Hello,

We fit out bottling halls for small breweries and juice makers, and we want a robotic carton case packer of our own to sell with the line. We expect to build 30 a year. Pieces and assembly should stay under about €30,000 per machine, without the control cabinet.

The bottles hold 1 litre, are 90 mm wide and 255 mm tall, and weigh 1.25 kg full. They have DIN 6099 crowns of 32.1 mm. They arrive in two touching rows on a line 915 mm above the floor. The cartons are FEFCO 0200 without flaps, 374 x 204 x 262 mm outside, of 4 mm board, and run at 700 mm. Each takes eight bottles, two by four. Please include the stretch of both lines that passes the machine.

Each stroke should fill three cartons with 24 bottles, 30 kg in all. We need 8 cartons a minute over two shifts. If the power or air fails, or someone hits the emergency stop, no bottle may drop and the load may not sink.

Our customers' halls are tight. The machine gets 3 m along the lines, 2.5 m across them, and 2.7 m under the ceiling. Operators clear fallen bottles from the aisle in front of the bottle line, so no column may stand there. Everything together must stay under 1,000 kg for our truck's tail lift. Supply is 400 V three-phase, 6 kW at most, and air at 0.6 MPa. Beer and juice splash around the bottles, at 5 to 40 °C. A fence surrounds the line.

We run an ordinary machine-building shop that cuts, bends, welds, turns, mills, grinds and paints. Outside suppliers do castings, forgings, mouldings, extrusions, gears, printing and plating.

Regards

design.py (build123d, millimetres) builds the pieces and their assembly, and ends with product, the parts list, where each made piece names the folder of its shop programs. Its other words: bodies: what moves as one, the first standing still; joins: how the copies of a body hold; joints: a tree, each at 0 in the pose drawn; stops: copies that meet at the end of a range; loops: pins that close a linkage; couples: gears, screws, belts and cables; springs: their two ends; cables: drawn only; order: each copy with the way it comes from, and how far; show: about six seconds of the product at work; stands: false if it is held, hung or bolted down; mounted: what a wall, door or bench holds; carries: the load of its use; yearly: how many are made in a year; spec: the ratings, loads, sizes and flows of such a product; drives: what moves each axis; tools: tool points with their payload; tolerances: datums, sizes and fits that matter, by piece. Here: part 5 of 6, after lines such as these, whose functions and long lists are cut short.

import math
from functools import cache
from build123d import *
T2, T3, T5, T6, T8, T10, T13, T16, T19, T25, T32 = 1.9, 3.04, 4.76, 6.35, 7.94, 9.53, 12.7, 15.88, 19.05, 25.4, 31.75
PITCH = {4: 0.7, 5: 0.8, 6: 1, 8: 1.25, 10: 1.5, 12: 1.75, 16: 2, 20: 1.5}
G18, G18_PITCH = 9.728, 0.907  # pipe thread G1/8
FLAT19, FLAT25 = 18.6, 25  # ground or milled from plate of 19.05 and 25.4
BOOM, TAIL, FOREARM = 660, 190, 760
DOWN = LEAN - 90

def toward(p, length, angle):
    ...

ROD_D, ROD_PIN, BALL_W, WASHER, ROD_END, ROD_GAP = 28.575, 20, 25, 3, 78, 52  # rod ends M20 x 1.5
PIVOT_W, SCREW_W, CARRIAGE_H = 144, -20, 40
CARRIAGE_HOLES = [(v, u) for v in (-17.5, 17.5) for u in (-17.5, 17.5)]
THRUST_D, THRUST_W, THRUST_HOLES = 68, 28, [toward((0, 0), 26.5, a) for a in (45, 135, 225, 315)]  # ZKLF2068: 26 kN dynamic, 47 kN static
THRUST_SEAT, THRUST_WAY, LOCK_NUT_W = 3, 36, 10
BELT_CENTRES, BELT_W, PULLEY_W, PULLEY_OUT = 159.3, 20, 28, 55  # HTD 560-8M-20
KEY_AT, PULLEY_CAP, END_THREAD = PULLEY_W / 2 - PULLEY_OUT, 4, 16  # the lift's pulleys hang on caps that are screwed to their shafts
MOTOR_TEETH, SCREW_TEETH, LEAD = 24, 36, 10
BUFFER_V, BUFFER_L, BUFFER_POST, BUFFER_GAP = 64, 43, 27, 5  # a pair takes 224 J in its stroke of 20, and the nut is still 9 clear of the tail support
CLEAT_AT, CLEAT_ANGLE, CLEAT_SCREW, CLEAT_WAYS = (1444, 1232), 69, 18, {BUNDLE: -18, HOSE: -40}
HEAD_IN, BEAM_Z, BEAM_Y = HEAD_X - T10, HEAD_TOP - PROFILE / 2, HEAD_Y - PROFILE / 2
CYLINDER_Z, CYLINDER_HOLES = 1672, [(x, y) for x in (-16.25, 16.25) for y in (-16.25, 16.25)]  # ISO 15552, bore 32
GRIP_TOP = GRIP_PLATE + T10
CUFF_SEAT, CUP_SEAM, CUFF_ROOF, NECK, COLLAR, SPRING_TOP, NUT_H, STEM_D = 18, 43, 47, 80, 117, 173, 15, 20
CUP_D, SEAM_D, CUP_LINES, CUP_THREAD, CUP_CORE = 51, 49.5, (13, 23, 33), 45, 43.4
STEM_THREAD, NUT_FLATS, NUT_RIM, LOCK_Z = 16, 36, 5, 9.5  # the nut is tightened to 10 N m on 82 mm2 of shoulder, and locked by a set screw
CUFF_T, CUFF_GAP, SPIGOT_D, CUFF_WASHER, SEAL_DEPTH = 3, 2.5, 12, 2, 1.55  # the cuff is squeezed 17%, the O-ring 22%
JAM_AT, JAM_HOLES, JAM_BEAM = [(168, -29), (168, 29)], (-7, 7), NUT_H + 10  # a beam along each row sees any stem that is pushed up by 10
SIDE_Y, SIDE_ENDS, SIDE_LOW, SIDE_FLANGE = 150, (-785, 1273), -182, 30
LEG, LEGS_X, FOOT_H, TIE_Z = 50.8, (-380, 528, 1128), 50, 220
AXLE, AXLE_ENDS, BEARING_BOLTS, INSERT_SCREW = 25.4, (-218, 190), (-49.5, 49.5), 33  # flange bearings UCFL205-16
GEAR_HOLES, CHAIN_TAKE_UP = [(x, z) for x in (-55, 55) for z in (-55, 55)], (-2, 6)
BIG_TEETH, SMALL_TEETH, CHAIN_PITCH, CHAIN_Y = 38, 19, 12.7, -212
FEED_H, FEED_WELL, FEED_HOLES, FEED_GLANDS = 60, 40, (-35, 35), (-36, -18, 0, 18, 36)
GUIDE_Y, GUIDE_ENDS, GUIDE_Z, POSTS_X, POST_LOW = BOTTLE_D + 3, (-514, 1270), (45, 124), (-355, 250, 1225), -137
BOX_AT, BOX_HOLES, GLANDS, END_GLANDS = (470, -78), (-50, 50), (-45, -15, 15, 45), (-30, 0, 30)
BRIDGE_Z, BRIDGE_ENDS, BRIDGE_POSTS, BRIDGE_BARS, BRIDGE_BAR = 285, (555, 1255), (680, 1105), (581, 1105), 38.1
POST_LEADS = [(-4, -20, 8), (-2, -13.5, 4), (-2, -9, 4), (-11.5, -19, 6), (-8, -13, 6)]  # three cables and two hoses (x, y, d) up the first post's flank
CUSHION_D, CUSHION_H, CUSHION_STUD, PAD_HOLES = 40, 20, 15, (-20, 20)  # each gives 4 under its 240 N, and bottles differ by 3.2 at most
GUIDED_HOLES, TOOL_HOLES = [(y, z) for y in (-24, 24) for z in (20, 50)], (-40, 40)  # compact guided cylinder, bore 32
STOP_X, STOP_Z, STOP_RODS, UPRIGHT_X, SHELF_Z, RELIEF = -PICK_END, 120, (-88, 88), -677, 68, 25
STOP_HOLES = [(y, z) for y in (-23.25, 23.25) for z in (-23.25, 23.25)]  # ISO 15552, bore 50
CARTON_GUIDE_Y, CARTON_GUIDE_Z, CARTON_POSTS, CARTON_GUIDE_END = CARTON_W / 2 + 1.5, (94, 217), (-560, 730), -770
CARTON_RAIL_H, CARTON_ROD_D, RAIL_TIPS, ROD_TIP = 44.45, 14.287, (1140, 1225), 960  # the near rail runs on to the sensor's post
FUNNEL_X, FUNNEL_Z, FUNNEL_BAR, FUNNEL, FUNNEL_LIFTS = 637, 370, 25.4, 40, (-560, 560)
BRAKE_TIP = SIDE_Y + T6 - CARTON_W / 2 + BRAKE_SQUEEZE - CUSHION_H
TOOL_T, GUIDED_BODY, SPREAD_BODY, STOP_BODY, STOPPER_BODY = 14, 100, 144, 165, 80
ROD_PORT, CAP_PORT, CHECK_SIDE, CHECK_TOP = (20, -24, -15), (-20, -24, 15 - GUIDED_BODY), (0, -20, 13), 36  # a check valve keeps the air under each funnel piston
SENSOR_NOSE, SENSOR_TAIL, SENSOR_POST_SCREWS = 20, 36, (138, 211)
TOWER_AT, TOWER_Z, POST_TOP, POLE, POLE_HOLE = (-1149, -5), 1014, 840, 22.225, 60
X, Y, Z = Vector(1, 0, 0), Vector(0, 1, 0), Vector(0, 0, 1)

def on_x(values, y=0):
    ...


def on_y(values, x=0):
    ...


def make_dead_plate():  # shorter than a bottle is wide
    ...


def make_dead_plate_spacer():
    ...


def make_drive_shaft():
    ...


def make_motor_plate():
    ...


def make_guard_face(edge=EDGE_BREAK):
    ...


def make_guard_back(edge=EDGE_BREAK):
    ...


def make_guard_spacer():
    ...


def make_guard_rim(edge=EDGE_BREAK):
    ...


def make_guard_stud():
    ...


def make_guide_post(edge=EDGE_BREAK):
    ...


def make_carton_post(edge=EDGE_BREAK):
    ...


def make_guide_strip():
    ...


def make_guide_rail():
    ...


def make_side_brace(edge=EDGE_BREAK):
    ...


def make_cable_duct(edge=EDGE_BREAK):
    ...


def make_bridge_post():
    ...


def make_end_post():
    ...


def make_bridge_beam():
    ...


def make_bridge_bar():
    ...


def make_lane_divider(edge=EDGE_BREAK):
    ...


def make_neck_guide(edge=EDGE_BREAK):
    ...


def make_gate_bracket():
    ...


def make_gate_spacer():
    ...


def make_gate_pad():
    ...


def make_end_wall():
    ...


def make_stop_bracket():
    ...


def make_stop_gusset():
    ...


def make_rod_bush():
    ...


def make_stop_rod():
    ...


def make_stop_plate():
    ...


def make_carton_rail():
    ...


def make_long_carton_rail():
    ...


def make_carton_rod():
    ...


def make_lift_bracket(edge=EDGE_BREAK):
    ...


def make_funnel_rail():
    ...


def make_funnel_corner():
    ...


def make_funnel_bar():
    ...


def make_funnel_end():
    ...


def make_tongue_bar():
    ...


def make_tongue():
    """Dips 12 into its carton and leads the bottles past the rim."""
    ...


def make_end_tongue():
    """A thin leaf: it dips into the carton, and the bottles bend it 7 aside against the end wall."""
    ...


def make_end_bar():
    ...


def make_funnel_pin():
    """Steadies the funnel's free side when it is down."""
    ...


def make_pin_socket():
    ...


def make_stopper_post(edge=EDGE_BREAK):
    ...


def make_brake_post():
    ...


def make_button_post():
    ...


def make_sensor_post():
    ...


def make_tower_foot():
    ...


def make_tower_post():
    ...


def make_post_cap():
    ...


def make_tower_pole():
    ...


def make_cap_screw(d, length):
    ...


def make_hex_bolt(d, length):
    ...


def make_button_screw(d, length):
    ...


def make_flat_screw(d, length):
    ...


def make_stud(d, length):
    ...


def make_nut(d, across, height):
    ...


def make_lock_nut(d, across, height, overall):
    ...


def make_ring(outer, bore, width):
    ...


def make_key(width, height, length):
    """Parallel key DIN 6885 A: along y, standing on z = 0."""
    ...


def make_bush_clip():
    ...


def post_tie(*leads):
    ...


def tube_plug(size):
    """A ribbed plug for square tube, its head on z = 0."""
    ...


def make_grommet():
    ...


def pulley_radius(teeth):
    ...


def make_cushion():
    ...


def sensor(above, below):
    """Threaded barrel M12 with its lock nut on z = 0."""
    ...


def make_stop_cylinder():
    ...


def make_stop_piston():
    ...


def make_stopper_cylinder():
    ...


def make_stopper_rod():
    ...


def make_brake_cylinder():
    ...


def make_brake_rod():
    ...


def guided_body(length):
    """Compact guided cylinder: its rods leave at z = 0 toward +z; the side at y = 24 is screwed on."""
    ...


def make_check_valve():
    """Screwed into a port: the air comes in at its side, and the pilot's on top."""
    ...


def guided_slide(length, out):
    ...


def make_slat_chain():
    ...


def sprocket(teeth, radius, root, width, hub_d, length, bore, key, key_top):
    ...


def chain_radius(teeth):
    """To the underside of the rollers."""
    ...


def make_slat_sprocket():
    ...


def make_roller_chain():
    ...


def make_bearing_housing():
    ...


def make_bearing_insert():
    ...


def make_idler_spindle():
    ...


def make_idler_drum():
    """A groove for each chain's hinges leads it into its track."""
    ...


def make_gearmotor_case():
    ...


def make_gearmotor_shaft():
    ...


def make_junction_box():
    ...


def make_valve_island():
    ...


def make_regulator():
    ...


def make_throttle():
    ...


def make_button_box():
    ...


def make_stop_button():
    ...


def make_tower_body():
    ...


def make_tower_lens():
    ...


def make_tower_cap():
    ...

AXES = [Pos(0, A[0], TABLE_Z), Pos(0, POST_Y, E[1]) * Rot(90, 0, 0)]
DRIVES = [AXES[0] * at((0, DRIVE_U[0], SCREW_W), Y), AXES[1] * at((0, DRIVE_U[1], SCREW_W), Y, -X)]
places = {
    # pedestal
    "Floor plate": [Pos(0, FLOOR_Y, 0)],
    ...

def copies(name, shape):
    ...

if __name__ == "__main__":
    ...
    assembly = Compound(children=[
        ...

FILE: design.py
        *copies("Bed nut", make_lock_nut(6, 10, 5.2, 7)),  # Bed nut
        *copies("Dead plate", make_dead_plate()),  # Dead plate
        *copies("Dead plate spacer", make_dead_plate_spacer()),  # Dead plate spacer
        *copies("Dead plate screw", make_button_screw(6, 30)),  # Dead plate screw
        *copies("Dead plate nut", make_lock_nut(6, 10, 5.2, 7)),  # Dead plate nut
        *copies("Drive shaft", make_drive_shaft()),  # Drive shaft
        *copies("Slat key", make_key(8, 7, 36)),  # Slat key
        *copies("Sprocket key", make_key(8, 7, 22)),  # Sprocket key
        *copies("Slat sprocket", make_slat_sprocket()),  # Slat sprocket
        *copies("Big sprocket", sprocket(BIG_TEETH, chain_radius(BIG_TEETH), 3, 7.2, 60, 27, AXLE, 8, AXLE / 2 + 3)),  # Big sprocket
        *copies("Small sprocket", sprocket(SMALL_TEETH, chain_radius(SMALL_TEETH), 3, 7.2, 52, 27, 22, 6, 13.5)),  # Small sprocket
        *copies("Sprocket set screw", make_stud(6, 10)),  # Sprocket set screw
        *copies("Bearing housing", make_bearing_housing()),  # Bearing housing
        *copies("Bearing insert", make_bearing_insert()),  # Bearing insert
        *copies("Insert set screw", make_stud(6, 6)),  # Insert set screw
        *copies("Bearing bolt", make_hex_bolt(14, 35)),  # Bearing bolt
        *copies("Bearing nut", make_nut(14, 21, 12.8)),  # Bearing nut
        *copies("Idler spindle", make_idler_spindle()),  # Idler spindle
        *copies("Idler drum", make_idler_drum()),  # Idler drum
        *copies("Idler washer", make_ring(20, 10.5, 2)),  # Idler washer
        *copies("Idler bolt", make_hex_bolt(10, 25)),  # Idler bolt

        *copies("Slat chain", make_slat_chain()),  # Slat chain
        *copies("Motor plate", make_motor_plate()),  # Motor plate
        *copies("Gearmotor case", make_gearmotor_case()),  # Gearmotor case
        *copies("Gearmotor shaft", make_gearmotor_shaft()),  # Gearmotor shaft
        *copies("Gearmotor washer", make_ring(16, 8.4, 1.6)),  # Gearmotor washer
        *copies("Gearmotor bolt", make_hex_bolt(8, 20)),  # Gearmotor bolt
        *copies("Roller chain", make_roller_chain()),  # Roller chain
        *copies("Guard stud", make_guard_stud()),  # Guard stud
        *copies("Guard back", make_guard_back()),  # Guard back
        *copies("Guard spacer", make_guard_spacer()),  # Guard spacer
        *copies("Guard rim", make_guard_rim()),  # Guard rim
        *copies("Guard face", make_guard_face()),  # Guard face
        *copies("Guard screw", make_cap_screw(6, 70)),  # Guard screw
        *copies("Guide post", make_guide_post()),  # Guide post
        *copies("Guide rail", make_guide_rail()),  # Guide rail
        *copies("Guide strip", make_guide_strip()),  # Guide strip
        *copies("Guide screw", make_button_screw(5, 12)),  # Guide screw
        *copies("Guide stud", make_stud(8, 80)),  # Guide stud
        *copies("Guide inner nut", make_nut(8, 13, 6.8)),  # Guide inner nut
        *copies("Guide outer nut", make_nut(8, 13, 6.8)),  # Guide outer nut
        *copies("Side brace", make_side_brace()),  # Side brace
        *copies("Cable duct", make_cable_duct()),  # Cable duct
        *copies("Junction box", make_junction_box()),  # Junction box
        *copies("Junction box screw", make_cap_screw(5, 12)),  # Junction box screw
        *copies("Bridge post", make_bridge_post()),  # Bridge post
        *copies("End post", make_end_post()),  # End post
        *copies("End post screw", make_button_screw(4, 8)),  # End post screw
        *copies("Post tie", post_tie(*POST_LEADS[:2:-1])),  # Post tie
        *copies("Top tie", post_tie()),  # Top tie
        *copies("Bridge beam", make_bridge_beam()),  # Bridge beam
        *copies("Beam washer", make_ring(20, 10.5, 2)),  # Beam washer
        *copies("Beam bolt", make_hex_bolt(10, 20)),  # Beam bolt
        *copies("Beam nut", make_nut(10, 16, 8.4)),  # Beam nut
        *copies("Bridge bar", make_bridge_bar()),  # Bridge bar
        *copies("Lane divider", make_lane_divider()),  # Lane divider
        *copies("Neck guide", make_neck_guide()),  # Neck guide
        *copies("Gate bracket", make_gate_bracket()),  # Gate bracket
        *copies("Guided cylinder", guided_body(GUIDED_BODY)),  # Guided cylinder
        *copies("Gate slide", guided_slide(GUIDED_BODY, 0)),  # Gate slide
        *copies("Gate spacer", make_gate_spacer()),  # Gate spacer
        *copies("Gate screw", make_cap_screw(8, 60)),  # Gate screw
        *copies("Bottle sensor", sensor(14, BRIDGE_BAR)),  # Bottle sensor
        *copies("Gate pad", make_gate_pad()),  # Gate pad
        *copies("Pad screw", make_flat_screw(8, 30)),  # Pad screw
        *copies("Cushion", make_cushion()),  # Cushion
        *copies("End wall", make_end_wall()),  # End wall
        *copies("Stop bracket", make_stop_bracket()),  # Stop bracket
        *copies("Stop gusset", make_stop_gusset()),  # Stop gusset
        *copies("Stop cylinder", make_stop_cylinder()),  # Stop cylinder
        *copies("Stop piston", make_stop_piston()),  # Stop piston
        *copies("Stop cylinder screw", make_cap_screw(8, 20)),  # Stop cylinder screw
        *copies("Rod bush", make_rod_bush()),  # Rod bush
        *copies("Bush clip", make_bush_clip()),  # Bush clip
        *copies("Stop rod", make_stop_rod()),  # Stop rod
        *copies("Stop plate", make_stop_plate()),  # Stop plate
        *copies("Stop plate screw", make_flat_screw(8, 20)),  # Stop plate screw
        *copies("Throttle", make_throttle()),  # Throttle
        *copies("Filter regulator", make_regulator()),  # Filter regulator
        *copies("Regulator screw", make_cap_screw(6, 12)),  # Regulator screw
        *copies("Carton post", make_carton_post()),  # Carton post
        *copies("Carton rod", make_carton_rod()),  # Carton rod
        *copies("Carton rail", make_carton_rail()),  # Carton rail
        *copies("Long carton rail", make_long_carton_rail()),  # Long carton rail
        *copies("Lift bracket", make_lift_bracket()),  # Lift bracket
        *copies("Funnel slide", guided_slide(GUIDED_BODY, FUNNEL)),  # Funnel slide
        *copies("Check valve", make_check_valve()),  # Check valve
        *copies("Lift cylinder screw", make_cap_screw(8, 20)),  # Lift cylinder screw
        *copies("Funnel rail", make_funnel_rail()),  # Funnel rail
        *copies("Funnel screw", make_cap_screw(8, 12)),  # Funnel screw
        *copies("Funnel corner", make_funnel_corner()),  # Funnel corner
        *copies("Funnel corner screw", make_button_screw(5, 45)),  # Funnel corner screw
        *copies("Funnel corner nut", make_lock_nut(5, 8, 4.7, 6.2)),  # Funnel corner nut
        *copies("Funnel end", make_funnel_end()),  # Funnel end
        *copies("Funnel bar", make_funnel_bar()),  # Funnel bar
        *copies("Tube plug", tube_plug(FUNNEL_BAR)),  # Tube plug
        *copies("Funnel stud", make_stud(8, 120)),  # Funnel stud
        *copies("Funnel nut", make_nut(8, 13, 6.8)),  # Funnel nut
        *copies("Tongue bar", make_tongue_bar()),  # Tongue bar
        *copies("Tongue", make_tongue()),  # Tongue
        *copies("End bar", make_end_bar()),  # End bar
        *copies("End tongue", make_end_tongue()),  # End tongue
        *copies("Tongue screw", make_button_screw(5, 10)),  # Tongue screw
        *copies("End tongue screw", make_button_screw(5, 8)),  # End tongue screw
        *copies("Funnel pin", make_funnel_pin()),  # Funnel pin
        *copies("Pin socket", make_pin_socket()),  # Pin socket
        *copies("Stopper post", make_stopper_post()),  # Stopper post
        *copies("Stopper cylinder", make_stopper_cylinder()),  # Stopper cylinder
        *copies("Stopper rod", make_stopper_rod()),  # Stopper rod
        *copies("Stopper screw", make_cap_screw(6, 16)),  # Stopper screw
        *copies("Brake post", make_brake_post()),  # Brake post
        *copies("Brake cylinder", make_brake_cylinder()),  # Brake cylinder
        *copies("Brake rod", make_brake_rod()),  # Brake rod
        *copies("Valve island", make_valve_island()),  # Valve island
        *copies("Island screw", make_cap_screw(5, 12)),  # Island screw
        *copies("Button post", make_button_post()),  # Button post
        *copies("Button box", make_button_box()),  # Button box
        *copies("Stop button", make_stop_button()),  # Stop button
        *copies("Button box screw", make_cap_screw(5, 35)),  # Button box screw
        *copies("Sensor post", make_sensor_post()),  # Sensor post
        *copies("Sensor post screw", make_button_screw(5, 8)),  # Sensor post screw
        *copies("Post plug", tube_plug(LEG)),  # Post plug
        *copies("Carton sensor", sensor(SENSOR_NOSE, SENSOR_TAIL)),  # Carton sensor
        *copies("Tower foot", make_tower_foot()),  # Tower foot
        *copies("Tower post", make_tower_post()),  # Tower post
        *copies("Post cap", make_post_cap()),  # Post cap
        *copies("Tower pole", make_tower_pole()),  # Tower pole
        *copies("Grommet", make_grommet()),  # Grommet
        *copies("Tower body", make_tower_body()),  # Tower body
        *copies("Tower set screw", make_stud(6, 6)),  # Tower set screw
        *copies("Green lens", make_tower_lens()),  # Green lens
        *copies("Amber lens", make_tower_lens()),  # Amber lens
        *copies("Red lens", make_tower_lens()),  # Red lens
        *copies("Tower cap", make_tower_cap()),  # Tower cap
    ])


# ---------------------------------------------------------------- bill of materials
S235, DC01, C45, CRMO, V2A = "mild steel S235", "steel DC01", "steel C45", "alloy steel 42CrMo4", "stainless steel 304"
AL6061, AL6063, AL5052, POM, HDPE, NBR = "aluminium 6061-T6", "aluminium 6063-T6", "aluminium 5052-H32", "acetal (POM)", "HDPE", "rubber NBR"
YELLOW, ORANGE, FRAME_GREY, BLACKENED = "#e0b000 paint", "#cc5220 paint", "dark grey paint", "blackened steel"
ANODISED, STAINLESS, RED, GREEN, WHITE, RUBBER = "aluminium", "stainless steel", "#cc2620 plastic", "#22b484 plastic", "white plastic", "black rubber"
RED_ANODISED = "#cc2620 paint"  # dyed anodising
SERVO = "AC servo motor 400 V 2 kW, 9.55 N m, 2000 rpm, with 24 V brake of 19.6 N m, absolute encoder and thermal protector"
BALL_SCREW, THRUST_BEARING = "ball screw SFU2510 with nut, ends machined", "axial angular contact ball bearing ZKLF2068-2RS"
HOLDING_BRAKE = "spring-applied holding brake 16 N m, 24 V 29 W, bore 17, with pulse encoder"
RIGHT_ROD_END, LEFT_ROD_END = "rod end bearing SA20, M20 x 1.5", "rod end bearing SAL20, M20 x 1.5 left-hand"
SPREADER, END_STOP = "air cylinder ISO 15552, 32 x 50, with two reed switches", "air cylinder ISO 15552, 50 x 25, long rod, with two reed switches"
GUIDED, BRAKE = "guided air cylinder 32 x 40, with two reed switches", "clamping air cylinder 32 x 20, rod 20, sprung out with 45 N"
STOPPER, SPREAD_VALVE = "stopper air cylinder 32 x 30, rod 20, sprung out", "solenoid valve 5/3 with vented centre, monitored spool and throttles both ways, 24 V 3 W"
GRIP_VALVE = "latching solenoid valve 3/2 with check valve, regulator for 0.25 MPa and pressure switch, 24 V 3 W"
IDLER = "idler roller 131 x 190 with ball bearings, grooved for two slat chains 820"
GEARMOTOR = "geared motor 400 V 0.37 kW, 90 rpm, 35 N m, with thermal protector"
BUTTON, LIGHT = "emergency stop box, two buttons with two opening contacts each, 24 V", "tower light 60 mm, three colours with buzzer, 24 V 6 W"


def male(d, pitch, start, end):
    return {"male": True, "d": d, "pitch": pitch, "from": [0, 0, start], "to": [0, 0, end]}


def female(d, points, start, end, pitch=None):
    return [{"male": False, "d": d, "pitch": pitch or PITCH[d], "from": [x, y, start], "to": [x, y, end]} for x, y in points]


def set_thread(inner, outer, z):
    return {"male": False, "d": 6, "pitch": 1, "from": [0, outer, z], "to": [0, inner, z]}


def left_hand(threads):
    return [{**thread, "left": True} for thread in threads]


def rod_threads(centres):
    length = centres - 2 * ROD_GAP
    return female(20, [(0, 0)], 0, 34) + left_hand(female(20, [(0, 0)], length, length - 34))


def stud_threads(posts, inner, outer):
    return [{"male": False, "d": 8, "pitch": PITCH[8], "from": [x, outer, 0], "to": [x, inner, 0]} for x in posts]


def made(name, material, finish, **more):
    return name, {"folder": name.lower().replace(" ", "_"), "material": material, "finish": finish, **more}


def standard(name, size, finish=None):
    return name, {"bought": size, **({"finish": finish} if finish else {})}


def unit(name, sold_as, material, finish, grams, threads=(), **more):
    return name, {"bought": sold_as, "material": material, "finish": finish, "grams": grams, **({"threads": list(threads)} if threads else {}), **more}


NUT_THREAD = male(20, 1, PULLEY_W - PULLEY_OUT, 1 - THRUST_SEAT)
CAP_THREAD = female(6, [(0, 0)], -PULLEY_OUT, END_THREAD - PULLEY_OUT)
EYE_THREAD = {**male(20, 1.5, 0, 0), "from": [ROD_END, 0, 0], "to": [30, 0, 0]}
PORT_THREAD = {"male": False, "d": G18, "pitch": G18_PITCH, "from": list(CAP_PORT), "to": list(Vector(CAP_PORT) + Y * 8)}
pieces = dict([
    made("Floor plate", S235, YELLOW),
    made("Column half", S235, YELLOW),
    made("Gusset", S235, YELLOW),
    made("Top plate", S235, YELLOW),
    made("Socket panel", V2A, STAINLESS),
    standard("Panel screw", "ISO7380 M6x10"),
    unit("Service unit", "air service unit G1/4 on wall plate: lockable shut-off and vent valve, filter regulator with gauge, 1 MPa", "aluminium", "grey paint", 650),
    standard("Service unit screw", "ISO4762 M6x12"),
    unit("Air inlet", "bulkhead air coupling M32 with plug, 10 mm", "brass", "nickel", 160, [male(32, 1.5, 0, -22)]),
    unit("Power socket", "M32 supply connector with keyed plug, IP67, 400 V 25 A, with earth and brake pins", "zinc", "nickel", 140, [male(32, 1.5, 0, -22)]),
    unit("Signal socket", "M32 signal connector with keyed plug, 26 pins, 24 V", "zinc", "nickel", 130, [male(32, 1.5, 0, -22)]),
    unit("Socket nut", "lock nut M32 x 1.5", "brass", "nickel", 15, female(32, [(0, 0)], 0, 5, 1.5)),
    unit("Dump valve", "safety dump valve 3/2, two monitored channels, with soft start and silencer, 24 V 4 W, 1 MPa", "aluminium", "red paint", 450),
    standard("Dump valve screw", "ISO4762 M6x16"),
    standard("Dump valve nut", "ISO7040 M6"),
    unit("Flow switch", "air flow switch 5 to 500 l/min, 24 V PNP, 1 MPa", "aluminium", "grey paint", 200),
    standard("Flow switch screw", "ISO4762 M6x16"),
    unit("Lock washer", "serrated lock washer DIN 6798 A 6.4", "steel", "zinc steel", 0.3),
    unit("Earth lug", "ring cable lug M6, 2.5 mm2", "copper", "tin", 1.8),
    standard("Earth screw", "ISO7380 M6x10"),
    standard("Earth nut", "ISO4032 M6"),
    made("Frame base", S235, FRAME_GREY),
    made("Frame side", S235, FRAME_GREY),
    standard("Frame dowel", "ISO2338 8x40"),
    standard("Frame screw", "ISO4762 M10x45"),
    standard("Frame foot screw", "ISO10642 M10x40"),
    made("Drive plate", S235, FRAME_GREY),
    made("Tail plate", S235, FRAME_GREY),
    made("Jack lug", S235, FRAME_GREY),
    standard("Jack screw", "ISO4017 M8x35"),
    standard("Jack nut", "ISO4032 M8"),
    unit("Cable cleat", "split cable cleat for 16 and 10 mm", "PA6", "black plastic", 60, female(6, [(0, -CLEAT_SCREW)], 0, -14)),
    standard("Cleat screw", "ISO4762 M6x35"),
    standard("Base bolt", "ISO4762 M12x40"),
    unit("Rail", "linear guide HGH25CA on rail HGR25 x 400", "steel", "steel", 1280),
    standard("Rail screw", "ISO4762 M6x25"),
    unit("Rail carriage", "linear guide HGH25CA on rail HGR25 x 400", "steel", "steel", 510, female(6, CARRIAGE_HOLES, CARRIAGE_H, CARRIAGE_H - 8)),
    unit("Servo case", SERVO, "aluminium", "black paint", 7200),
    unit("Servo rotor", SERVO, "steel", "steel", 2600, CAP_THREAD),
    standard("Servo screw", "ISO4762 M8x40"),
    standard("Servo washer", "ISO7089 M8"),
    standard("Servo nut", "ISO7040 M8"),
    unit("Reach screw", BALL_SCREW, "steel", "steel", 1350, [NUT_THREAD]),
    unit("Lift screw", BALL_SCREW, "steel", "steel", 2270, [NUT_THREAD, *CAP_THREAD]),
    unit("Ball nut", BALL_SCREW, "steel", "steel", 560),
    made("Nut block", S235, FRAME_GREY),
    made("Nut shoe", S235, FRAME_GREY),
    standard("Nut screw", "ISO4762 M6x30"),
    unit("Fixed support", THRUST_BEARING, "steel", "steel", 490),
    unit("Fixed support ring", THRUST_BEARING, "steel", "steel", 120),
    standard("Fixed support screw", "ISO4762 M6x40"),
    unit("Screw lock nut", "precision lock nut ZM20, M20 x 1, with locking pegs", "steel", BLACKENED, 40, female(20, [(0, 0)], 0, LOCK_NUT_W, 1)),
    unit("Tail support", "floating bearing unit FF20", "steel", BLACKENED, 380),
    unit("Tail support ring", "floating bearing unit FF20", "steel", "steel", 60),
    standard("Tail support screw", "ISO4762 M6x25"),
    made("Brake flange", S235, FRAME_GREY),
    standard("Brake flange screw", "ISO10642 M6x35"),
    unit("Holding brake", HOLDING_BRAKE, "steel", "zinc steel", 1850),
    unit("Holding disc", HOLDING_BRAKE, "steel", "steel", 170),
    standard("Holding brake screw", "ISO4762 M5x55"),
    unit("Screw key", "parallel key DIN 6885 A 5 x 5 x 18", "steel", "steel", 3),
    unit("Motor key", "parallel key DIN 6885 A 6 x 6 x 18", "steel", "steel", 5),
    unit("Screw pulley", "timing pulley HTD 36-8M-20, bore 17", "steel", BLACKENED, 1250, [set_thread(10.7, pulley_radius(SCREW_TEETH) - 3, PULLEY_W / 2)]),
    unit("Motor pulley", "timing pulley HTD 24-8M-20, bore 22", "steel", BLACKENED, 500, [set_thread(13.7, pulley_radius(MOTOR_TEETH) - 3, PULLEY_W / 2)]),
    standard("Pulley set screw", "ISO4026 M6x10"),
    made("Pulley cap", C45, BLACKENED),
    standard("Pulley cap screw", "ISO4762 M6x16"),
    unit("Timing belt", "timing belt HTD 560-8M-20", "rubber", RUBBER, 65),
    made("Buffer post", C45, BLACKENED),
    made("Tail post", C45, BLACKENED),
    unit("Buffer", "elastomer profile damper 47 x 43, stroke 20, 112 J, with M12 screw", "rubber", RUBBER, 110, [male(12, 1.75, 0, -BUFFER_POST - 15)]),
    unit("Limit switch", "inductive proximity switch M12, non-flush, 4 mm range, 24 V PNP", "brass", "nickel", 45, [male(12, 1, 0, -FLAT25 - 15)]),
    made("Slide plate", S235, YELLOW),
    standard("Carriage screw", "ISO4762 M6x25"),
    standard("Shoe screw", "ISO4762 M10x35"),
    standard("Shoe dowel", "ISO2338 10x32"),
    made("Pivot block", S235, YELLOW),
    standard("Pivot screw", "ISO10642 M10x40"),
    standard("Pivot dowel", "ISO2338 8x32"),
    unit("Foot bearing outer", "ball bearing 6208-2RS", "steel", "steel", 250),
    unit("Foot bearing inner", "ball bearing 6208-2RS", "steel", "steel", 120),
    unit("Locating shim", "shim rings DIN 988 63 x 80, pack of 1 mm", "steel", "steel", 15),
    made("Bearing cover", S235, YELLOW),
    standard("Cover screw", "ISO10642 M5x16"),
    made("Rod bracket", S235, YELLOW),
    made("Lug web", S235, YELLOW),
    made("Front cheek", S235, YELLOW),
    made("Tail cheek", S235, YELLOW),
    made("Foot cheek", S235, YELLOW),
    made("Crotch", S235, YELLOW),
    made("Front tube", S235, YELLOW),
    made("Rear tube", S235, YELLOW),
    made("Forearm side", S235, YELLOW),
    made("Forearm top", S235, YELLOW),
    made("Forearm bottom", S235, YELLOW),
    made("Cable trough", V2A, STAINLESS),
    standard("Trough screw", "ISO7380 M6x10"),
    made("Link web", S235, YELLOW),
    made("Hub", S235, YELLOW),
    unit("Circlip", "circlip DIN 472 68 x 2.5", "spring steel", BLACKENED, 22, flexible=True),
    made("Backing ring", C45, BLACKENED),
    unit("Bearing cup", "tapered roller bearing 32008", "steel", "steel", 90),
    unit("Bearing cone", "tapered roller bearing 32008", "steel", "steel", 180),
    made("Cone spacer", C45, BLACKENED),
    unit("Lip seal", "shaft seal DIN 3760 50 x 68 x 8 NBR", "rubber NBR", RUBBER, 18),
    made("Seal ring", C45, BLACKENED),
    made("Wrist ring", C45, BLACKENED),
    made("Foot ring", C45, BLACKENED),
    made("Foot pin", CRMO, BLACKENED),
    made("Elbow pin", CRMO, BLACKENED),
    made("Pin", CRMO, BLACKENED),
    made("Wrist pin", CRMO, BLACKENED),
    made("Pin cap", C45, BLACKENED),
    standard("Pin bolt", "ISO4017 M12x25", BLACKENED),
    made("Elbow plate", S235, YELLOW),
    made("Plate hub", S235, YELLOW),
    unit("Plate circlip", "circlip DIN 472 52 x 2", "spring steel", BLACKENED, 10, flexible=True),
    standard("Plate bearing outer", "BEARING 6205"),
    standard("Plate bearing inner", "BEARING 6205"),
    made("Plate spacer", C45, BLACKENED),
    made("Journal cap", C45, BLACKENED),
    standard("Journal bolt", "ISO4017 M10x25", BLACKENED),
    made("Upright rod", S235, YELLOW, threads=rod_threads(BOOM)),
    made("Top rod", S235, YELLOW, threads=rod_threads(FOREARM)),
    unit("Rod eye", RIGHT_ROD_END, "steel", YELLOW, 260, [EYE_THREAD]),
    unit("Rod ball", RIGHT_ROD_END, "steel", "steel", 90),
    standard("Rod lock nut", "ISO4035 M20x1.5"),
    unit("Left eye", LEFT_ROD_END, "steel", YELLOW, 260, left_hand([EYE_THREAD])),
    unit("Left ball", LEFT_ROD_END, "steel", "steel", 90),
    unit("Left lock nut", "thin nut ISO 4035 M20 x 1.5, left-hand", "steel", "zinc steel", 35, left_hand(female(20, [(0, 0)], 0, 10))),
    made("Rod stud", CRMO, BLACKENED),
    standard("Rod washer", "ISO7089 M20"),
    standard("Stud nut", "ISO4032 M20x1.5"),
    unit("Long tie", "cable tie 7.6 x 250", "PA6", "black plastic", 3),
    unit("Cable tie", "cable tie 7.6 x 200", "PA6", "black plastic", 2),
    made("Wrist base", S235, YELLOW),
    made("Wrist cheek", S235, YELLOW),
    made("Near wrist cheek", S235, YELLOW),
    standard("Cheek screw", "ISO4017 M6x12"),
    made("Wrist front", S235, YELLOW),
    made("Apex collar", C45, BLACKENED),
    made("Apex pin", CRMO, YELLOW),
    made("Apex cap", C45, BLACKENED),
    standard("Apex screw", "ISO10642 M10x25", BLACKENED),
    made("Socket plate", V2A, STAINLESS),
    standard("Socket plate screw", "ISO4017 M6x12"),
    unit("Air distributor", "panel air distributor, one inlet and two outlets, 0.6 MPa", "PA6", "black plastic", 25, [male(12, 1.75, 0, -9)]),
    standard("Wrist bolt", "ISO4762 M12x35"),
    standard("Wrist dowel", "ISO2338 10x24"),
    made("Near cap", DC01, ORANGE),
    made("Far cap", DC01, ORANGE),
    made("Housing front", DC01, ORANGE),
    made("Housing brow", DC01, ORANGE),
    made("Housing stay", S235, BLACKENED),
    standard("Stay screw", "ISO4762 M6x35"),
    standard("Side screw", "ISO7380 M6x12"),
    made("Housing back", DC01, ORANGE),
    made("Housing spacer", S235, ORANGE),
    made("Earth boss", S235, ORANGE),
    standard("Housing screw", "ISO7380 M6x40"),
    made("Deck", AL6061, ANODISED),
    made("Long beam", AL6063, ANODISED),
    made("Cross beam", AL6063, ANODISED),
    made("Nut strip", S235, BLACKENED),
    standard("Deck screw", "ISO4762 M8x30"),
    unit("Corner bracket", "corner bracket for profile 40", "aluminium", ANODISED, 50),
    standard("Corner screw", "ISO4762 M8x16"),
    unit("Slot nut", "slot nut M8 for profile 40", "steel", "steel", 10, female(8, [(0, 0)], 0, -6)),
    made("End plate", AL6061, ANODISED),
    standard("End plate bolt", "ISO4017 M8x20"),
    made("Shaft flange", AL6061, ANODISED),
    standard("Flange bolt", "ISO4017 M8x25"),
    unit("Guide shaft", "hardened linear shaft 30 g6, ends tapped M12", "steel", "chrome", 5850,
         female(12, [(0, 0)], HEAD_IN, HEAD_IN - 26) + female(12, [(0, 0)], -HEAD_IN, 26 - HEAD_IN)),
    standard("Shaft bolt", "ISO4017 M12x30"),
    made("Centre web", AL6061, ANODISED),
    standard("Web top screw", "ISO10642 M8x35"),
    standard("Web foot screw", "ISO4762 M8x25"),
    unit("Spread cylinder", SPREADER, "aluminium", ANODISED, 520, female(6, CYLINDER_HOLES, -SPREAD_BODY, 16 - SPREAD_BODY)),
    unit("Spread piston", SPREADER, "steel", "chrome", 170, [male(10, 1.25, 48, 26)]),
    standard("Cylinder screw", "ISO4762 M6x30"),
    standard("Piston nut", "ISO4035 M10x1.25"),
    standard("Piston washer", "ISO7089 M10"),
    unit("Terminal box", "terminal box, 24 V, 24 ways", "ABS", "grey plastic", 320),
    standard("Terminal screw", "ISO4762 M5x16"),
    made("Carriage plate", AL6061, ANODISED),
    made("Centre plate", AL6061, ANODISED),
    unit("Bush block", "linear ball bearing block SC30LUU", "aluminium", ANODISED, 1750),
    made("Valve deck", AL5052, ANODISED),
    standard("Block screw", "ISO4762 M6x75"),
    unit("Grip valve", GRIP_VALVE, "aluminium", "white paint", 200),
    unit("Grip valve coil", GRIP_VALVE, "PA6", "black plastic", 110),
    unit("Spread valve", SPREAD_VALVE, "aluminium", "white paint", 170),
    unit("Spread valve coil", SPREAD_VALVE, "PA6", "black plastic", 110),
    standard("Valve screw", "ISO4762 M4x10"),
    unit("Manifold", "air manifold with eight push-in outlets of 6 mm and two inlets of 8 mm", "aluminium", ANODISED, 230),
    standard("Manifold screw", "ISO4762 M5x30"),
    made("Hanger", V2A, STAINLESS),
    standard("Hanger top screw", "ISO4762 M8x25"),
    standard("Hanger foot screw", "ISO4762 M8x25"),
    made("Gripper plate", AL6061, ANODISED),
    unit("Jam sensor", "laser sensor with background suppression, 1.5 m, 24 V PNP", "ABS", "black plastic", 25, female(4, on_y(JAM_HOLES), 0, 8)),
    standard("Jam sensor screw", "ISO4762 M4x16"),
    made("Stem bush", POM, RED),
    made("Gripper spring", V2A, STAINLESS),
    made("Stem", AL6061, RED_ANODISED, threads=[male(20, 1.5, 66, NECK - 3), male(STEM_THREAD, 1.5, GRIP_TOP + NUT_H, GRIP_TOP + 3)]),
    made("Stem nut", AL6061, RED_ANODISED, threads=female(STEM_THREAD, [(0, 0)], 0, NUT_H, 1.5)),
    unit("Stem set screw", "set screw M4 x 10 with nylon tip", "stainless steel", STAINLESS, 0.7, [male(4, 0.7, 0, -10)]),
    unit("Air fitting", "push-in fitting G1/8, 6 mm", "brass", "nickel", 9, [male(G18, G18_PITCH, 0, -6)]),
    standard("Bell seal", "ORING 20x2"),
    made("Bell", POM, RED, threads=[male(CUP_THREAD, 1.5, CUP_SEAM - 11, CUP_SEAM - 3), *female(20, [(0, 0)], NECK - SEAL_DEPTH, 66)]),
    made("Cuff", NBR, RUBBER),
    unit("Cuff washer", "large washer ISO 7093, 8.4 x 24 x 2", "stainless steel", STAINLESS, 6),
    standard("Cuff screw", "ISO7380 M8x12"),
    made("Mouth ring", POM, RED, threads=female(CUP_THREAD, [(0, 0)], CUP_SEAM, CUP_SEAM - 13, 1.5)),
    made("Drive side", V2A, STAINLESS),
    made("Plain side", V2A, STAINLESS),
    made("Long leg", V2A, STAINLESS),
    made("Short leg", V2A, STAINLESS),
    made("Leg tie", V2A, STAINLESS),
    made("Foot plate", V2A, STAINLESS),
    unit("Levelling foot", "levelling foot 100, M16 x 110", "stainless steel", STAINLESS, 600, [male(16, 2, 110, 22)]),
    standard("Foot nut", "ISO4035 M16"),
    made("Return rod", V2A, STAINLESS),
    made("Bed bearer", V2A, STAINLESS),
    unit("Feed box", "terminal box IP66, 100 x 110 x 60, M32 thread in its lid, five glands with blanking plugs", "PC", "#dcdcd6 plastic", 300,
         female(5, on_x(FEED_HOLES), 0, 12) + female(32, [(0, 0)], FEED_H, FEED_H - 26, 1.5)),
    standard("Feed box screw", "ISO4762 M5x12"),
    made("Cross bar", V2A, STAINLESS),
    standard("Cross bar bolt", "ISO4017 M8x20"),
    made("Chain bed", HDPE, GREEN),
    unit("Bed washer", "large washer ISO 7093, 6.4 x 18 x 1.6", "stainless steel", STAINLESS, 3),
    standard("Bed screw", "ISO7380 M6x25"),
    standard("Bed nut", "ISO7040 M6"),
    made("Dead plate", V2A, STAINLESS),
    made("Dead plate spacer", V2A, STAINLESS),
    standard("Dead plate screw", "ISO7380 M6x30"),
    standard("Dead plate nut", "ISO7040 M6"),
    made("Drive shaft", V2A, STAINLESS),
    unit("Slat key", "parallel key DIN 6885 A 8 x 7 x 36", "steel", "steel", 15),
    unit("Sprocket key", "parallel key DIN 6885 A 8 x 7 x 22", "steel", "steel", 9),
    unit("Slat sprocket", "slat chain sprocket 820, 21 teeth", "PA6", "black plastic", 380, [set_thread(AXLE / 2 + 3.2, 27, 34)]),
    unit("Big sprocket", "sprocket 08B, 38 teeth", "steel", "steel", 1300, [set_thread(AXLE / 2 + 3.2, 29, 19)]),
    unit("Small sprocket", "sprocket 08B, 19 teeth", "steel", "steel", 470, [set_thread(13.7, 25, 19)]),
    standard("Sprocket set screw", "ISO4026 M6x10"),
    unit("Bearing housing", "flange bearing UCFL205-16", "stainless steel", STAINLESS, 480),
    unit("Bearing insert", "flange bearing UCFL205-16", "steel", "steel", 150, [set_thread(AXLE / 2, 17, INSERT_SCREW)]),
    standard("Insert set screw", "ISO4026 M6x6"),
    standard("Bearing bolt", "ISO4017 M14x35"),
    standard("Bearing nut", "ISO4032 M14"),
    unit("Idler spindle", IDLER, "stainless steel", STAINLESS, 850, female(10, [(0, 0)], SIDE_Y - T3, SIDE_Y - T3 - 26) + female(10, [(0, 0)], T3 - SIDE_Y,
        26 + T3 - SIDE_Y)),
    unit("Idler drum", IDLER, "PA6", "black plastic", 1100),
    standard("Idler washer", "ISO7089 M10"),
    standard("Idler bolt", "ISO4017 M10x25"),
    unit("Slat chain", "slat chain 820-K325, acetal, 109 links", "acetal (POM)", "grey plastic", 3400),
    made("Motor plate", V2A, STAINLESS),
    unit("Gearmotor case", GEARMOTOR, "aluminium", "grey paint", 9800, female(8, GEAR_HOLES, 0, -18)),
    unit("Gearmotor shaft", GEARMOTOR, "steel", "steel", 440),
    standard("Gearmotor washer", "ISO7089 M8"),
    standard("Gearmotor bolt", "ISO4017 M8x20"),
    unit("Roller chain", "roller chain 08B-1, 70 links", "steel", "steel", 620),
    made("Guard stud", V2A, STAINLESS),
    made("Guard back", V2A, STAINLESS),
    made("Guard spacer", V2A, STAINLESS),
    made("Guard rim", V2A, STAINLESS),
    made("Guard face", V2A, STAINLESS),
    standard("Guard screw", "ISO4762 M6x70"),
    made("Guide post", V2A, STAINLESS),
    made("Guide rail", AL6063, ANODISED, threads=stud_threads(POSTS_X, 6, 19)),
    made("Guide strip", HDPE, GREEN),
    standard("Guide screw", "ISO7380 M5x12"),
    standard("Guide stud", "ROD M8x80"),
    standard("Guide inner nut", "ISO4032 M8"),
    standard("Guide outer nut", "ISO4032 M8"),
    made("Side brace", V2A, STAINLESS),
    made("Cable duct", V2A, STAINLESS),
    unit("Junction box", "junction box IP65 for 24 V, 140 x 110 x 60, with seven glands", "ABS", "#dcdcd6 plastic", 420, female(5, on_x(BOX_HOLES), 0, 12)),
    standard("Junction box screw", "ISO4762 M5x12"),
    made("Bridge post", V2A, STAINLESS),
    made("End post", V2A, STAINLESS),
    standard("End post screw", "ISO7380 M4x8"),
    unit("Post tie", "cable tie 7.6 x 250", "PA6", "black plastic", 3),
    unit("Top tie", "cable tie 7.6 x 200", "PA6", "black plastic", 2),
    made("Bridge beam", V2A, STAINLESS),
    standard("Beam washer", "ISO7089 M10"),
    standard("Beam bolt", "ISO4017 M10x20"),
    standard("Beam nut", "ISO4032 M10"),
    made("Bridge bar", V2A, STAINLESS),
    made("Lane divider", V2A, STAINLESS),
    made("Neck guide", V2A, STAINLESS),
    made("Gate bracket", V2A, STAINLESS),
    unit("Guided cylinder", GUIDED, "aluminium", ANODISED, 1250, [{**t, "from": [x, 24, -z], "to": [x, 10, -z]} for x, z in GUIDED_HOLES
        for t in female(8, [(0, 0)], 0, 0)] + [PORT_THREAD]),
    unit("Gate slide", GUIDED, "steel", "steel", 750, female(8, on_x(TOOL_HOLES + PAD_HOLES), TOOL_T, 0)),
    made("Gate spacer", V2A, STAINLESS),
    standard("Gate screw", "ISO4762 M8x60"),
    unit("Bottle sensor", "photoelectric sensor M12, 60 mm range, 24 V PNP", "brass", "nickel", 35, [male(12, 1, 0, -BRIDGE_BAR)]),
    made("Gate pad", POM, WHITE),
    standard("Pad screw", "ISO10642 M8x30"),
    unit("Cushion", "cellular rubber buffer 40 x 20 with M8 stud, 60 N/mm", "rubber", RUBBER, 25, [male(8, 1.25, 0, -CUSHION_STUD)]),
    made("End wall", V2A, STAINLESS),
    made("Stop bracket", V2A, STAINLESS),
    made("Stop gusset", V2A, STAINLESS),
    unit("Stop cylinder", END_STOP, "aluminium", ANODISED, 1150, female(8, STOP_HOLES, 0, -16)),
    unit("Stop piston", END_STOP, "steel", "chrome", 620, female(8, [(0, 0)], STOP_X - T8 - UPRIGHT_X, STOP_X - T8 - UPRIGHT_X - 18)),
    standard("Stop cylinder screw", "ISO4762 M8x20"),
    made("Rod bush", POM, WHITE),
    unit("Bush clip", "circlip DIN 471 25 x 1.2", "spring steel", "zinc steel", 2, flexible=True),
    made("Stop rod", V2A, STAINLESS),
    made("Stop plate", V2A, STAINLESS),
    standard("Stop plate screw", "ISO10642 M8x20"),
    unit("Throttle", "panel throttle valve, 6 mm", "brass", "nickel", 40, [male(12, 1, 0, -14)]),
    unit("Filter regulator", "filter regulator with gauge and two 5/2 solenoid valves, 24 V 4 W, 0.6 MPa", "PA6", "black plastic", 480),
    standard("Regulator screw", "ISO4762 M6x12"),
    made("Carton post", V2A, STAINLESS),
    made("Carton rod", V2A, STAINLESS, threads=stud_threads(CARTON_POSTS, 0, CARTON_ROD_D)),
    made("Carton rail", V2A, STAINLESS, threads=stud_threads(CARTON_POSTS, 0, T10)),
    made("Long carton rail", V2A, STAINLESS, threads=stud_threads(CARTON_POSTS, 0, T10)),
    made("Lift bracket", V2A, STAINLESS),
    unit("Funnel slide", GUIDED, "steel", "steel", 750, female(8, on_x(TOOL_HOLES + PAD_HOLES), FUNNEL + TOOL_T, FUNNEL)),
    unit("Check valve", "pilot-operated check valve G1/8 with manual release, 1 MPa", "brass", "nickel", 25, [male(G18, G18_PITCH, 0, -6)]),
    standard("Lift cylinder screw", "ISO4762 M8x20"),
    made("Funnel rail", V2A, STAINLESS),
    standard("Funnel screw", "ISO4762 M8x12"),
    made("Funnel corner", POM, "black plastic"),
    standard("Funnel corner screw", "ISO7380 M5x45"),
    standard("Funnel corner nut", "ISO7040 M5"),
    made("Funnel end", V2A, STAINLESS),
    made("Funnel bar", V2A, STAINLESS),
    unit("Tube plug", "ribbed plug for square tube 25.4", "LDPE", "black plastic", 4),
    standard("Funnel stud", "ROD M8x120"),
    standard("Funnel nut", "ISO4032 M8"),
    made("Tongue bar", V2A, STAINLESS),
    made("Tongue", POM, WHITE),
    made("End bar", V2A, STAINLESS),
    made("End tongue", POM, WHITE, flexible=True),
    standard("Tongue screw", "ISO7380 M5x10"),
    standard("End tongue screw", "ISO7380 M5x8"),
    made("Funnel pin", V2A, STAINLESS),
    made("Pin socket", V2A, STAINLESS),
    made("Stopper post", V2A, STAINLESS),
    unit("Stopper cylinder", STOPPER, "aluminium", ANODISED, 330, female(6, CYLINDER_HOLES, 0, -16)),
    unit("Stopper rod", STOPPER, "steel", "chrome", 290),
    standard("Stopper screw", "ISO4762 M6x16"),
    made("Brake post", V2A, STAINLESS),
    unit("Brake cylinder", BRAKE, "aluminium", ANODISED, 290, female(6, CYLINDER_HOLES, 0, -16)),
    unit("Brake rod", BRAKE, "steel", "chrome", 170, female(8, [(0, 0)], BRAKE_TIP, BRAKE_TIP - CUSHION_STUD - 3)),
    unit("Valve island", "valve island 24 V 10 W with filter regulator: four 3/2 valves, one 5/2 valve with throttles, three sensor inputs", "aluminium", ANODISED, 1050,
         female(5, on_x(BOX_HOLES), 0, 12)),
    standard("Island screw", "ISO4762 M5x12"),
    made("Button post", V2A, STAINLESS),
    unit("Button box", BUTTON, "ABS", "#c8c8c0 plastic", 190, female(5, on_y((-30, 30)), 0, 14)),
    unit("Stop button", BUTTON, "ABS", "red plastic", 25),
    standard("Button box screw", "ISO4762 M5x35"),
    made("Sensor post", V2A, "black paint"),
    standard("Sensor post screw", "ISO7380 M5x8", BLACKENED),

    unit("Post plug", "ribbed plug for square tube 50.8", "LDPE", "black plastic", 13),
    unit("Carton sensor", "photoelectric sensor M12, 24 V PNP", "brass", "nickel", 45, [male(12, 1, 0, -SENSOR_TAIL)]),
    made("Tower foot", V2A, STAINLESS),
    made("Tower post", V2A, STAINLESS),
    made("Post cap", V2A, STAINLESS),
    made("Tower pole", V2A, STAINLESS),
    unit("Grommet", "rubber grommet for a 12 mm hole", "rubber", RUBBER, 0.7),
    unit("Tower body", LIGHT, "ABS", "#b4baae plastic", 260, [set_thread(POLE / 2, 16, 14)]),
    standard("Tower set screw", "ISO4026 M6x6"),
    unit("Green lens", LIGHT, "PC", "#10a828 plastic", 55),
    unit("Amber lens", LIGHT, "PC", "#c87410 plastic", 55),
    unit("Red lens", LIGHT, "PC", "#a01418 plastic", 55),
    unit("Tower cap", LIGHT, "ABS", "#b4baae plastic", 15),
])


# ---------------------------------------------------------------- bodies, joins and order of assembly
def named(*items):
    """Copies by name: "Hub" is all of them, "Hub 2" one, "Hub 2-4" a run."""
    out = []
    for item in items:
        name, _, numbers = item.rpartition(" ") if item[-1].isdigit() else (item, "", f"1-{len(places[item])}")
        out += [f"{name}-{k}" for k in range(int(numbers.split("-")[0]), int(numbers.split("-")[-1]) + 1)]
    return out


def share(name, k, of):
    """The k-th of so many equal runs of a piece's copies, from 0."""
    count = len(places[name]) // of
    return f"{name} {k * count + 1}-{(k + 1) * count}"


def shares(k, of, *names):
    return [share(name, k, of) for name in names]


def place_of(copy):
    name, _, number = copy.rpartition("-")
    return places[name][int(number) - 1]


def way_of(place, local=Z):
    return tuple(round(v, 4) + 0 for v in (place * Pos(local)).position - place.position)


def put(items, way=Z, travel=100, **more):
    return [{"put": named(*items.split(", ")), "from": list(way), "travel": travel, **more}]


def moves(travel, way, onward):
    return {"path": [list(Vector(way) * travel), *map(list, onward)]} if onward else {"from": list(way), "travel": travel}


def drive_in(items, travel=45, local=Z, onward=()):
    """Copies that go in along their own axis, one step for each direction; onward is the rest of the way out."""
    ways = {}
    for copy in named(*items.split(", ")):
        ways.setdefault(way_of(place_of(copy), local), []).append(copy)
    return [{"put": names, **moves(travel, way, onward)} for way, names in ways.items()]


def group(name, steps, way=Z, travel=300, path=None):
    return [{"group": name, "steps": steps}, {"put": [f"@{name}"], **({"path": [list(p) for p in path]} if path else {"from": list(way), "travel": travel})}]


def join(kind, first, second):
    """Every copy of the first with its share of the second."""
    first, second = named(*first.split(", ")), named(*second.split(", "))
    count = max(len(first), len(second))
    return [[first[k * len(first) // count], second[k * len(second) // count], kind] for k in range(count)]


def hub_parts(*pivots):
    return [item for k in pivots for item in shares(k, 6, "Hub", "Circlip", "Backing ring", "Bearing cup", "Lip seal")]


def pin_parts(*pivots):
    return [item for k in pivots for item in (*shares(k, 6, "Bearing cone", "Cone spacer", "Pin cap", "Pin bolt"), share("Seal ring", k, 5) if k < 5 else "Wrist ring")]


def slider(k):
    return shares(k, 2, "Slide plate", "Rail carriage", "Carriage screw", "Nut block", "Nut shoe", "Shoe screw", "Shoe dowel", "Ball nut", "Nut screw")


def carrier(k):
    return [*shares(k, 3, "Manifold", "Manifold screw", "Hanger", "Hanger top screw", "Hanger foot screw", "Gripper plate", "Stem bush", "Gripper spring")]


AXIS_NAMES, LINES, HANDS = ("reach", "lift"), ("bottle", "carton"), ("near", "far")
bodies = {
    "frame": [],
    "reach slider": named(*slider(0), "Pivot block", "Pivot screw", "Pivot dowel", "Foot bearing outer", "Locating shim", "Bearing cover", "Cover screw", "Rod bracket",
                          "Left ball 1", "Rod stud 2", "Rod washer 2", "Stud nut 2"),
    "lift slider": named(*slider(1), "Lug web", *hub_parts(4)),
    "front boom": named("Front tube", "Front cheek", "Crotch 1-2", "Foot pin", "Elbow pin", "Foot ring", "Foot bearing inner", "Plate bearing inner", "Plate spacer",
                        "Journal cap", "Journal bolt", *pin_parts(0, 1)),
    "rear boom": named("Rear tube", "Tail cheek", "Foot cheek", "Crotch 3-4", "Pin", *pin_parts(2, 3, 4)),
    "link": named("Link web", *hub_parts(0, 3)),
    "forearm": named("Forearm side", "Forearm top", "Forearm bottom", "Cable trough", "Trough screw", *hub_parts(1, 2, 5)),
    "elbow plate": named("Elbow plate", "Plate hub", "Plate circlip", "Plate bearing outer", "Rod ball",
                         *[f"{name} {k}" for name in ("Rod stud", "Rod washer", "Stud nut") for k in (1, 3)]),
    "upright rod": named("Upright rod", "Rod eye 1", "Rod lock nut 1", "Left eye 1", "Left lock nut 1", "Long tie"),
    "top rod": named("Top rod", "Rod eye 2", "Rod lock nut 2", "Left eye 2", "Left lock nut 2", "Cable tie"),
    "head": named("Wrist base", "Wrist cheek", "Near wrist cheek", "Cheek screw", "Wrist front", "Wrist pin", *pin_parts(5), "Apex collar", "Apex pin", "Apex cap",
                  "Apex screw", "Left ball 2", "Rod washer 4-5", "Stud nut 4",
                  "Socket plate", "Socket plate screw", "Signal socket 4", "Socket nut 7", "Air distributor", "Wrist bolt", "Wrist dowel", "Deck", "Long beam",
                  "Cross beam", "Nut strip", "Deck screw",
                  "Corner bracket", "Corner screw", "Slot nut", "End plate", "End plate bolt", "Shaft flange", "Flange bolt", "Guide shaft", "Shaft bolt", "Centre web",
                  "Web top screw",
                  "Web foot screw", "Spread cylinder", "Cylinder screw", "Terminal box", "Terminal screw", "Centre plate", *carrier(1)),
    **{f"{hand} carriage": named(*shares(k, 2, "Carriage plate", "Bush block", "Valve deck", "Block screw", "Grip valve", "Grip valve coil", "Spread valve",
                                         "Spread valve coil", "Valve screw", "Spread piston", "Piston nut", "Piston washer"), *carrier(2 * k),
                                 *["Jam sensor", "Jam sensor screw"] * k)
       for k, hand in enumerate(HANDS)},
    **{f"gripper {k + 1}": named(*shares(k, 24, "Stem", "Stem nut", "Stem set screw", "Air fitting", "Bell seal", "Bell", "Cuff", "Cuff washer", "Cuff screw", "Mouth ring"))
       for k in range(24)},
    **{f"{axis} screw": named(f"{axis.title()} screw", *shares(k, 2, "Fixed support ring", "Screw lock nut", "Tail support ring", "Screw pulley"), f"Screw key {k + 1}",
                              f"Pulley set screw {k + 1}", *["Holding disc", "Screw key 3", "Pulley cap 1", "Pulley cap screw 1"] * k) for k, axis in enumerate(AXIS_NAMES)},
    **{f"{axis} rotor": named(*shares(k, 2, "Servo rotor", "Motor pulley"), f"Motor key {k + 1}", f"Pulley set screw {k + 3}", *["Pulley cap 2", "Pulley cap screw 2"] * k)
       for k, axis in enumerate(AXIS_NAMES)},
    **{f"{line} shaft": named(*shares(k, 2, "Drive shaft", "Slat key", "Sprocket key", "Slat sprocket", "Big sprocket", "Bearing insert", "Insert set screw"),
                              share("Sprocket set screw", k, 4), f"Sprocket set screw {k + 5}") for k, line in enumerate(LINES)},
    **{f"{line} pinion": named(*shares(k, 2, "Gearmotor shaft", "Small sprocket"), f"Motor key {k + 3}", f"Sprocket set screw {k + 7}") for k, line in enumerate(LINES)},
    **{f"{line} idler": named(f"Idler drum {k + 1}") for k, line in enumerate(LINES)},
    "end stop": named("Stop piston", "Stop rod", "Stop plate", "Stop plate screw"),
    "gate": named("Gate slide", "Gate pad", "Pad screw", "Cushion 1-2"),
    "funnel": named("Funnel slide", "Funnel rail", "Funnel screw", "Funnel corner", "Funnel corner screw", "Funnel corner nut", "Funnel end", "Funnel bar", "Tube plug",
                    "Funnel stud", "Funnel nut", "Tongue bar", "Tongue", "Tongue screw", "End bar", "End tongue", "End tongue screw", "Funnel pin"),
    **{f"stopper {k}": named(f"Stopper rod {k}") for k in (1, 2, 3)},
    **{f"brake {k}": named(f"Brake rod {k}", f"Cushion {k + 2}") for k in (1, 2)},
}
CARRIER_BODIES = ("near carriage", "head", "far carriage")

# MAG fillet and butt welds on the painted steel, TIG on the housing and on stainless steel; screws and nuts without a lock of their own get threadlocker
WELDS = [
    ("Floor plate", "Column half"), ("Column half 1", "Column half 2"), ("Top plate", "Column half"), ("Floor plate", "Gusset"),
    ("Column half 2, Column half 1", "Gusset"),
    ("Drive plate", "Jack lug"), ("Nut block", "Nut shoe"), ("Slide plate 1", "Rod bracket"), ("Slide plate 2", "Lug web"), ("Hub 5", "Lug web"),
    ("Hub 1", "Link web"), ("Hub 4", "Link web"),
    ("Front tube", "Crotch 1-2"), ("Rear tube", "Crotch 3-4"), ("Crotch", "Front cheek, Tail cheek, Foot cheek"),
    *[(item, "Forearm side") for item in ("Forearm top", "Forearm bottom", "Hub 2", "Hub 3", "Hub 6")],
    ("Elbow plate", "Plate hub"), ("Wrist base", "Wrist cheek, Near wrist cheek, Wrist front"), ("Wrist front", "Wrist cheek, Near wrist cheek"),
    ("Near cap, Far cap", "Housing front, Housing brow"), ("Near cap, Far cap", "Housing back"),
    ("Housing front, Housing brow", "Housing spacer 1, Housing spacer 4"), ("Housing back", "Housing spacer 2-3, Housing spacer 5-6"), ("Housing back", "Earth boss"),
    *[(plate, bar) for plate in ("Drive side", "Plain side") for bar in ("Return rod", "Bed bearer")],
    *[("Drive side 1" if k % 2 else "Plain side 1", f"Long leg {k}") for k in range(1, 7)],
    *[("Plain side 2" if k % 2 else "Drive side 2", f"Short leg {k}") for k in range(1, 5)],
    ("Leg tie", "Long leg, Short leg"), ("Foot plate", "Long leg, Short leg"), ("Drive side", "Motor plate"), ("Motor plate", "Guard stud"), ("Guard rim", "Guard face"),
    ("Drive side 1, Plain side 1", "Guide post"), ("Drive side 1, Plain side 1", "End post, Bridge post"), ("Drive side 1", "Cable duct"),
    ("End wall", "Drive side 1, Plain side 1, Side brace, Stop bracket"),
    ("Guide post 1, Guide post 4", "Side brace"), ("Stop bracket", "Stop gusset, Lane divider"), ("Bridge beam", "Bridge post 1, End post, Bridge bar"),
    ("Bridge bar", "Bridge post 2-3"),
    ("Bridge bar 1", "Lane divider, Neck guide, Gate bracket"), ("Bridge bar 2", "Lane divider, Neck guide"),
    ("Drive side 2, Plain side 2", "Carton post"), ("Drive side 2, Plain side 2", "Brake post"),
    ("Plain side 2", "Lift bracket, Button post, Sensor post"), ("Drive side 2", "Stopper post, Pin socket"),
    ("Funnel end 1", "Funnel rail"), ("Funnel end 2", "Funnel rail"), ("Funnel rail 2", "Funnel pin"), ("Funnel bar 3", "Tongue bar"), ("Funnel bar 4", "Tongue bar"),
    ("Tongue bar 1", "End bar"), ("Tongue bar 2", "End bar"), ("Tower post", "Tower foot, Post cap"), ("Post cap", "Tower pole")]
PRESSED = [
    ("Hub", "Bearing cup"), ("Hub", "Lip seal"), ("Plate hub", "Plate bearing outer"), ("Gripper plate", "Stem bush"),
    ("Stop bracket", "Rod bush"), ("Deck", "Wrist dowel"),
    ("Nut shoe", "Shoe dowel"), ("Slide plate", "Shoe dowel"), ("Slide plate 1", "Pivot dowel"), ("Pivot block 2, Pivot block 1", "Pivot dowel"),
    ("Frame side", "Frame dowel"), *[("Drive plate, Tail plate", share("Frame dowel", k, 2)) for k in range(2)],
    ("Tower post, Sensor post", "Grommet"), ("Funnel end, Funnel bar", "Tube plug"), ("Sensor post", "Post plug"),
    ("Reach screw, Lift screw", "Tail support ring"),  # a push fit behind the unit's own circlip
    ("Guide rail", "Guide strip")]  # slid onto a dovetail and pinned by the last stud
# dowel holes that are drilled and reamed through both pieces, once the joint is lined up and screwed tight; the pieces are then marked and stay a set
REAMED_TOGETHER = [["Frame side", "Tail plate"], ["Frame side", "Drive plate"], ["Slide plate", "Pivot block"], ["Slide plate", "Nut shoe"]]
SNAPPED = [("Hub", "Circlip"), ("Plate hub", "Plate circlip"), ("Rod bush", "Bush clip")]
TIED = [("Upright rod", "Long tie"), ("Top rod", "Cable tie"), ("Bridge post 1", "Post tie, Top tie")]
joins = [j for kind, listed in (("weld", WELDS), ("press", PRESSED), ("snap", SNAPPED), ("tie", TIED)) for pair in listed for j in join(kind, *pair)]


def arm_way(angle):
    return Vector(0, *toward((0, 0), 1, angle))


def fill_hub(k):
    """The preload is tried before the seals go in: with one cone lifted, the spacer comes out to be ground again."""
    return [*drive_in(share("Circlip", k, 6)), *drive_in(share("Backing ring", k, 6)), *drive_in(share("Bearing cup", k, 6)), *drive_in(f"Cone spacer {k + 1}", 70),
            *drive_in(share("Bearing cone", k, 6)), *drive_in(share("Lip seal", k, 6)), *drive_in(share("Seal ring", k, 5) if k < 5 else "Wrist ring")]


def foot_bearing(k):
    """The second one, on the near side, lies between shims."""
    n = k + 1
    steps = [*put(f"Pivot block {n}"), *drive_in("Locating shim 1") * k, *drive_in(f"Foot bearing outer {n}, Foot bearing inner {n}"), *drive_in("Locating shim 2") * k,
             *drive_in(f"Bearing cover {n}"), *drive_in(share("Cover screw", k, 2))]
    return group(f"pivot block {n}", steps, Z, 160)


def pin_up(k, pin_name):
    return [*drive_in(pin_name, 230), *drive_in(f"Pin cap {k + 1}"), *drive_in(f"Pin bolt {k + 1}")]


def earth(k):
    return [step for name in ("Lock washer", "Earth lug", "Earth screw") for step in drive_in(f"{name} {k}")]


def boom(tube, first, upper, lower):
    down = arm_way(DOWN)
    return [*put(tube), *put(f"Crotch {first}", -down), *put(f"Crotch {first + 1}", down), *put(upper, -down), *put(lower, down)]


def screw_drive(k):
    n, along, out = k + 1, Vector(way_of(AXES[k], Y)), Vector(way_of(AXES[k]))
    spindle = [*put(f"{AXIS_NAMES[k].title()} screw, Ball nut {n}"), *group(f"nut block {n}", [*put(f"Nut block {n}"), *put(f"Nut shoe {n}", out)], along),
               *drive_in(share("Nut screw", k, 2), 35), *put(f"Fixed support {n}, Fixed support ring {n}", -along), *drive_in(f"Screw lock nut {n}", 60)]
    return [*group(f"{AXIS_NAMES[k]} spindle", spindle, path=[along * (62, 82)[k], out * 92, Z * 800]),
            *[step for j, (x, _) in enumerate(THRUST_HOLES, 4 * k + 1)
              for step in drive_in(f"Fixed support screw {j}", 42, onward=[Vector(way_of(DRIVES[k], X)) * 4.3 * x, out * 92, Z * 800])],
            *put(f"Tail support {n}, Tail support ring {n}", along, (30, 90)[k])]


def holding_brake():
    return [*drive_in("Brake flange", 70), *drive_in("Brake flange screw"), *drive_in("Screw key 3", 10), *put("Holding brake, Holding disc", Z, 70),
            *drive_in("Holding brake screw", 60)]
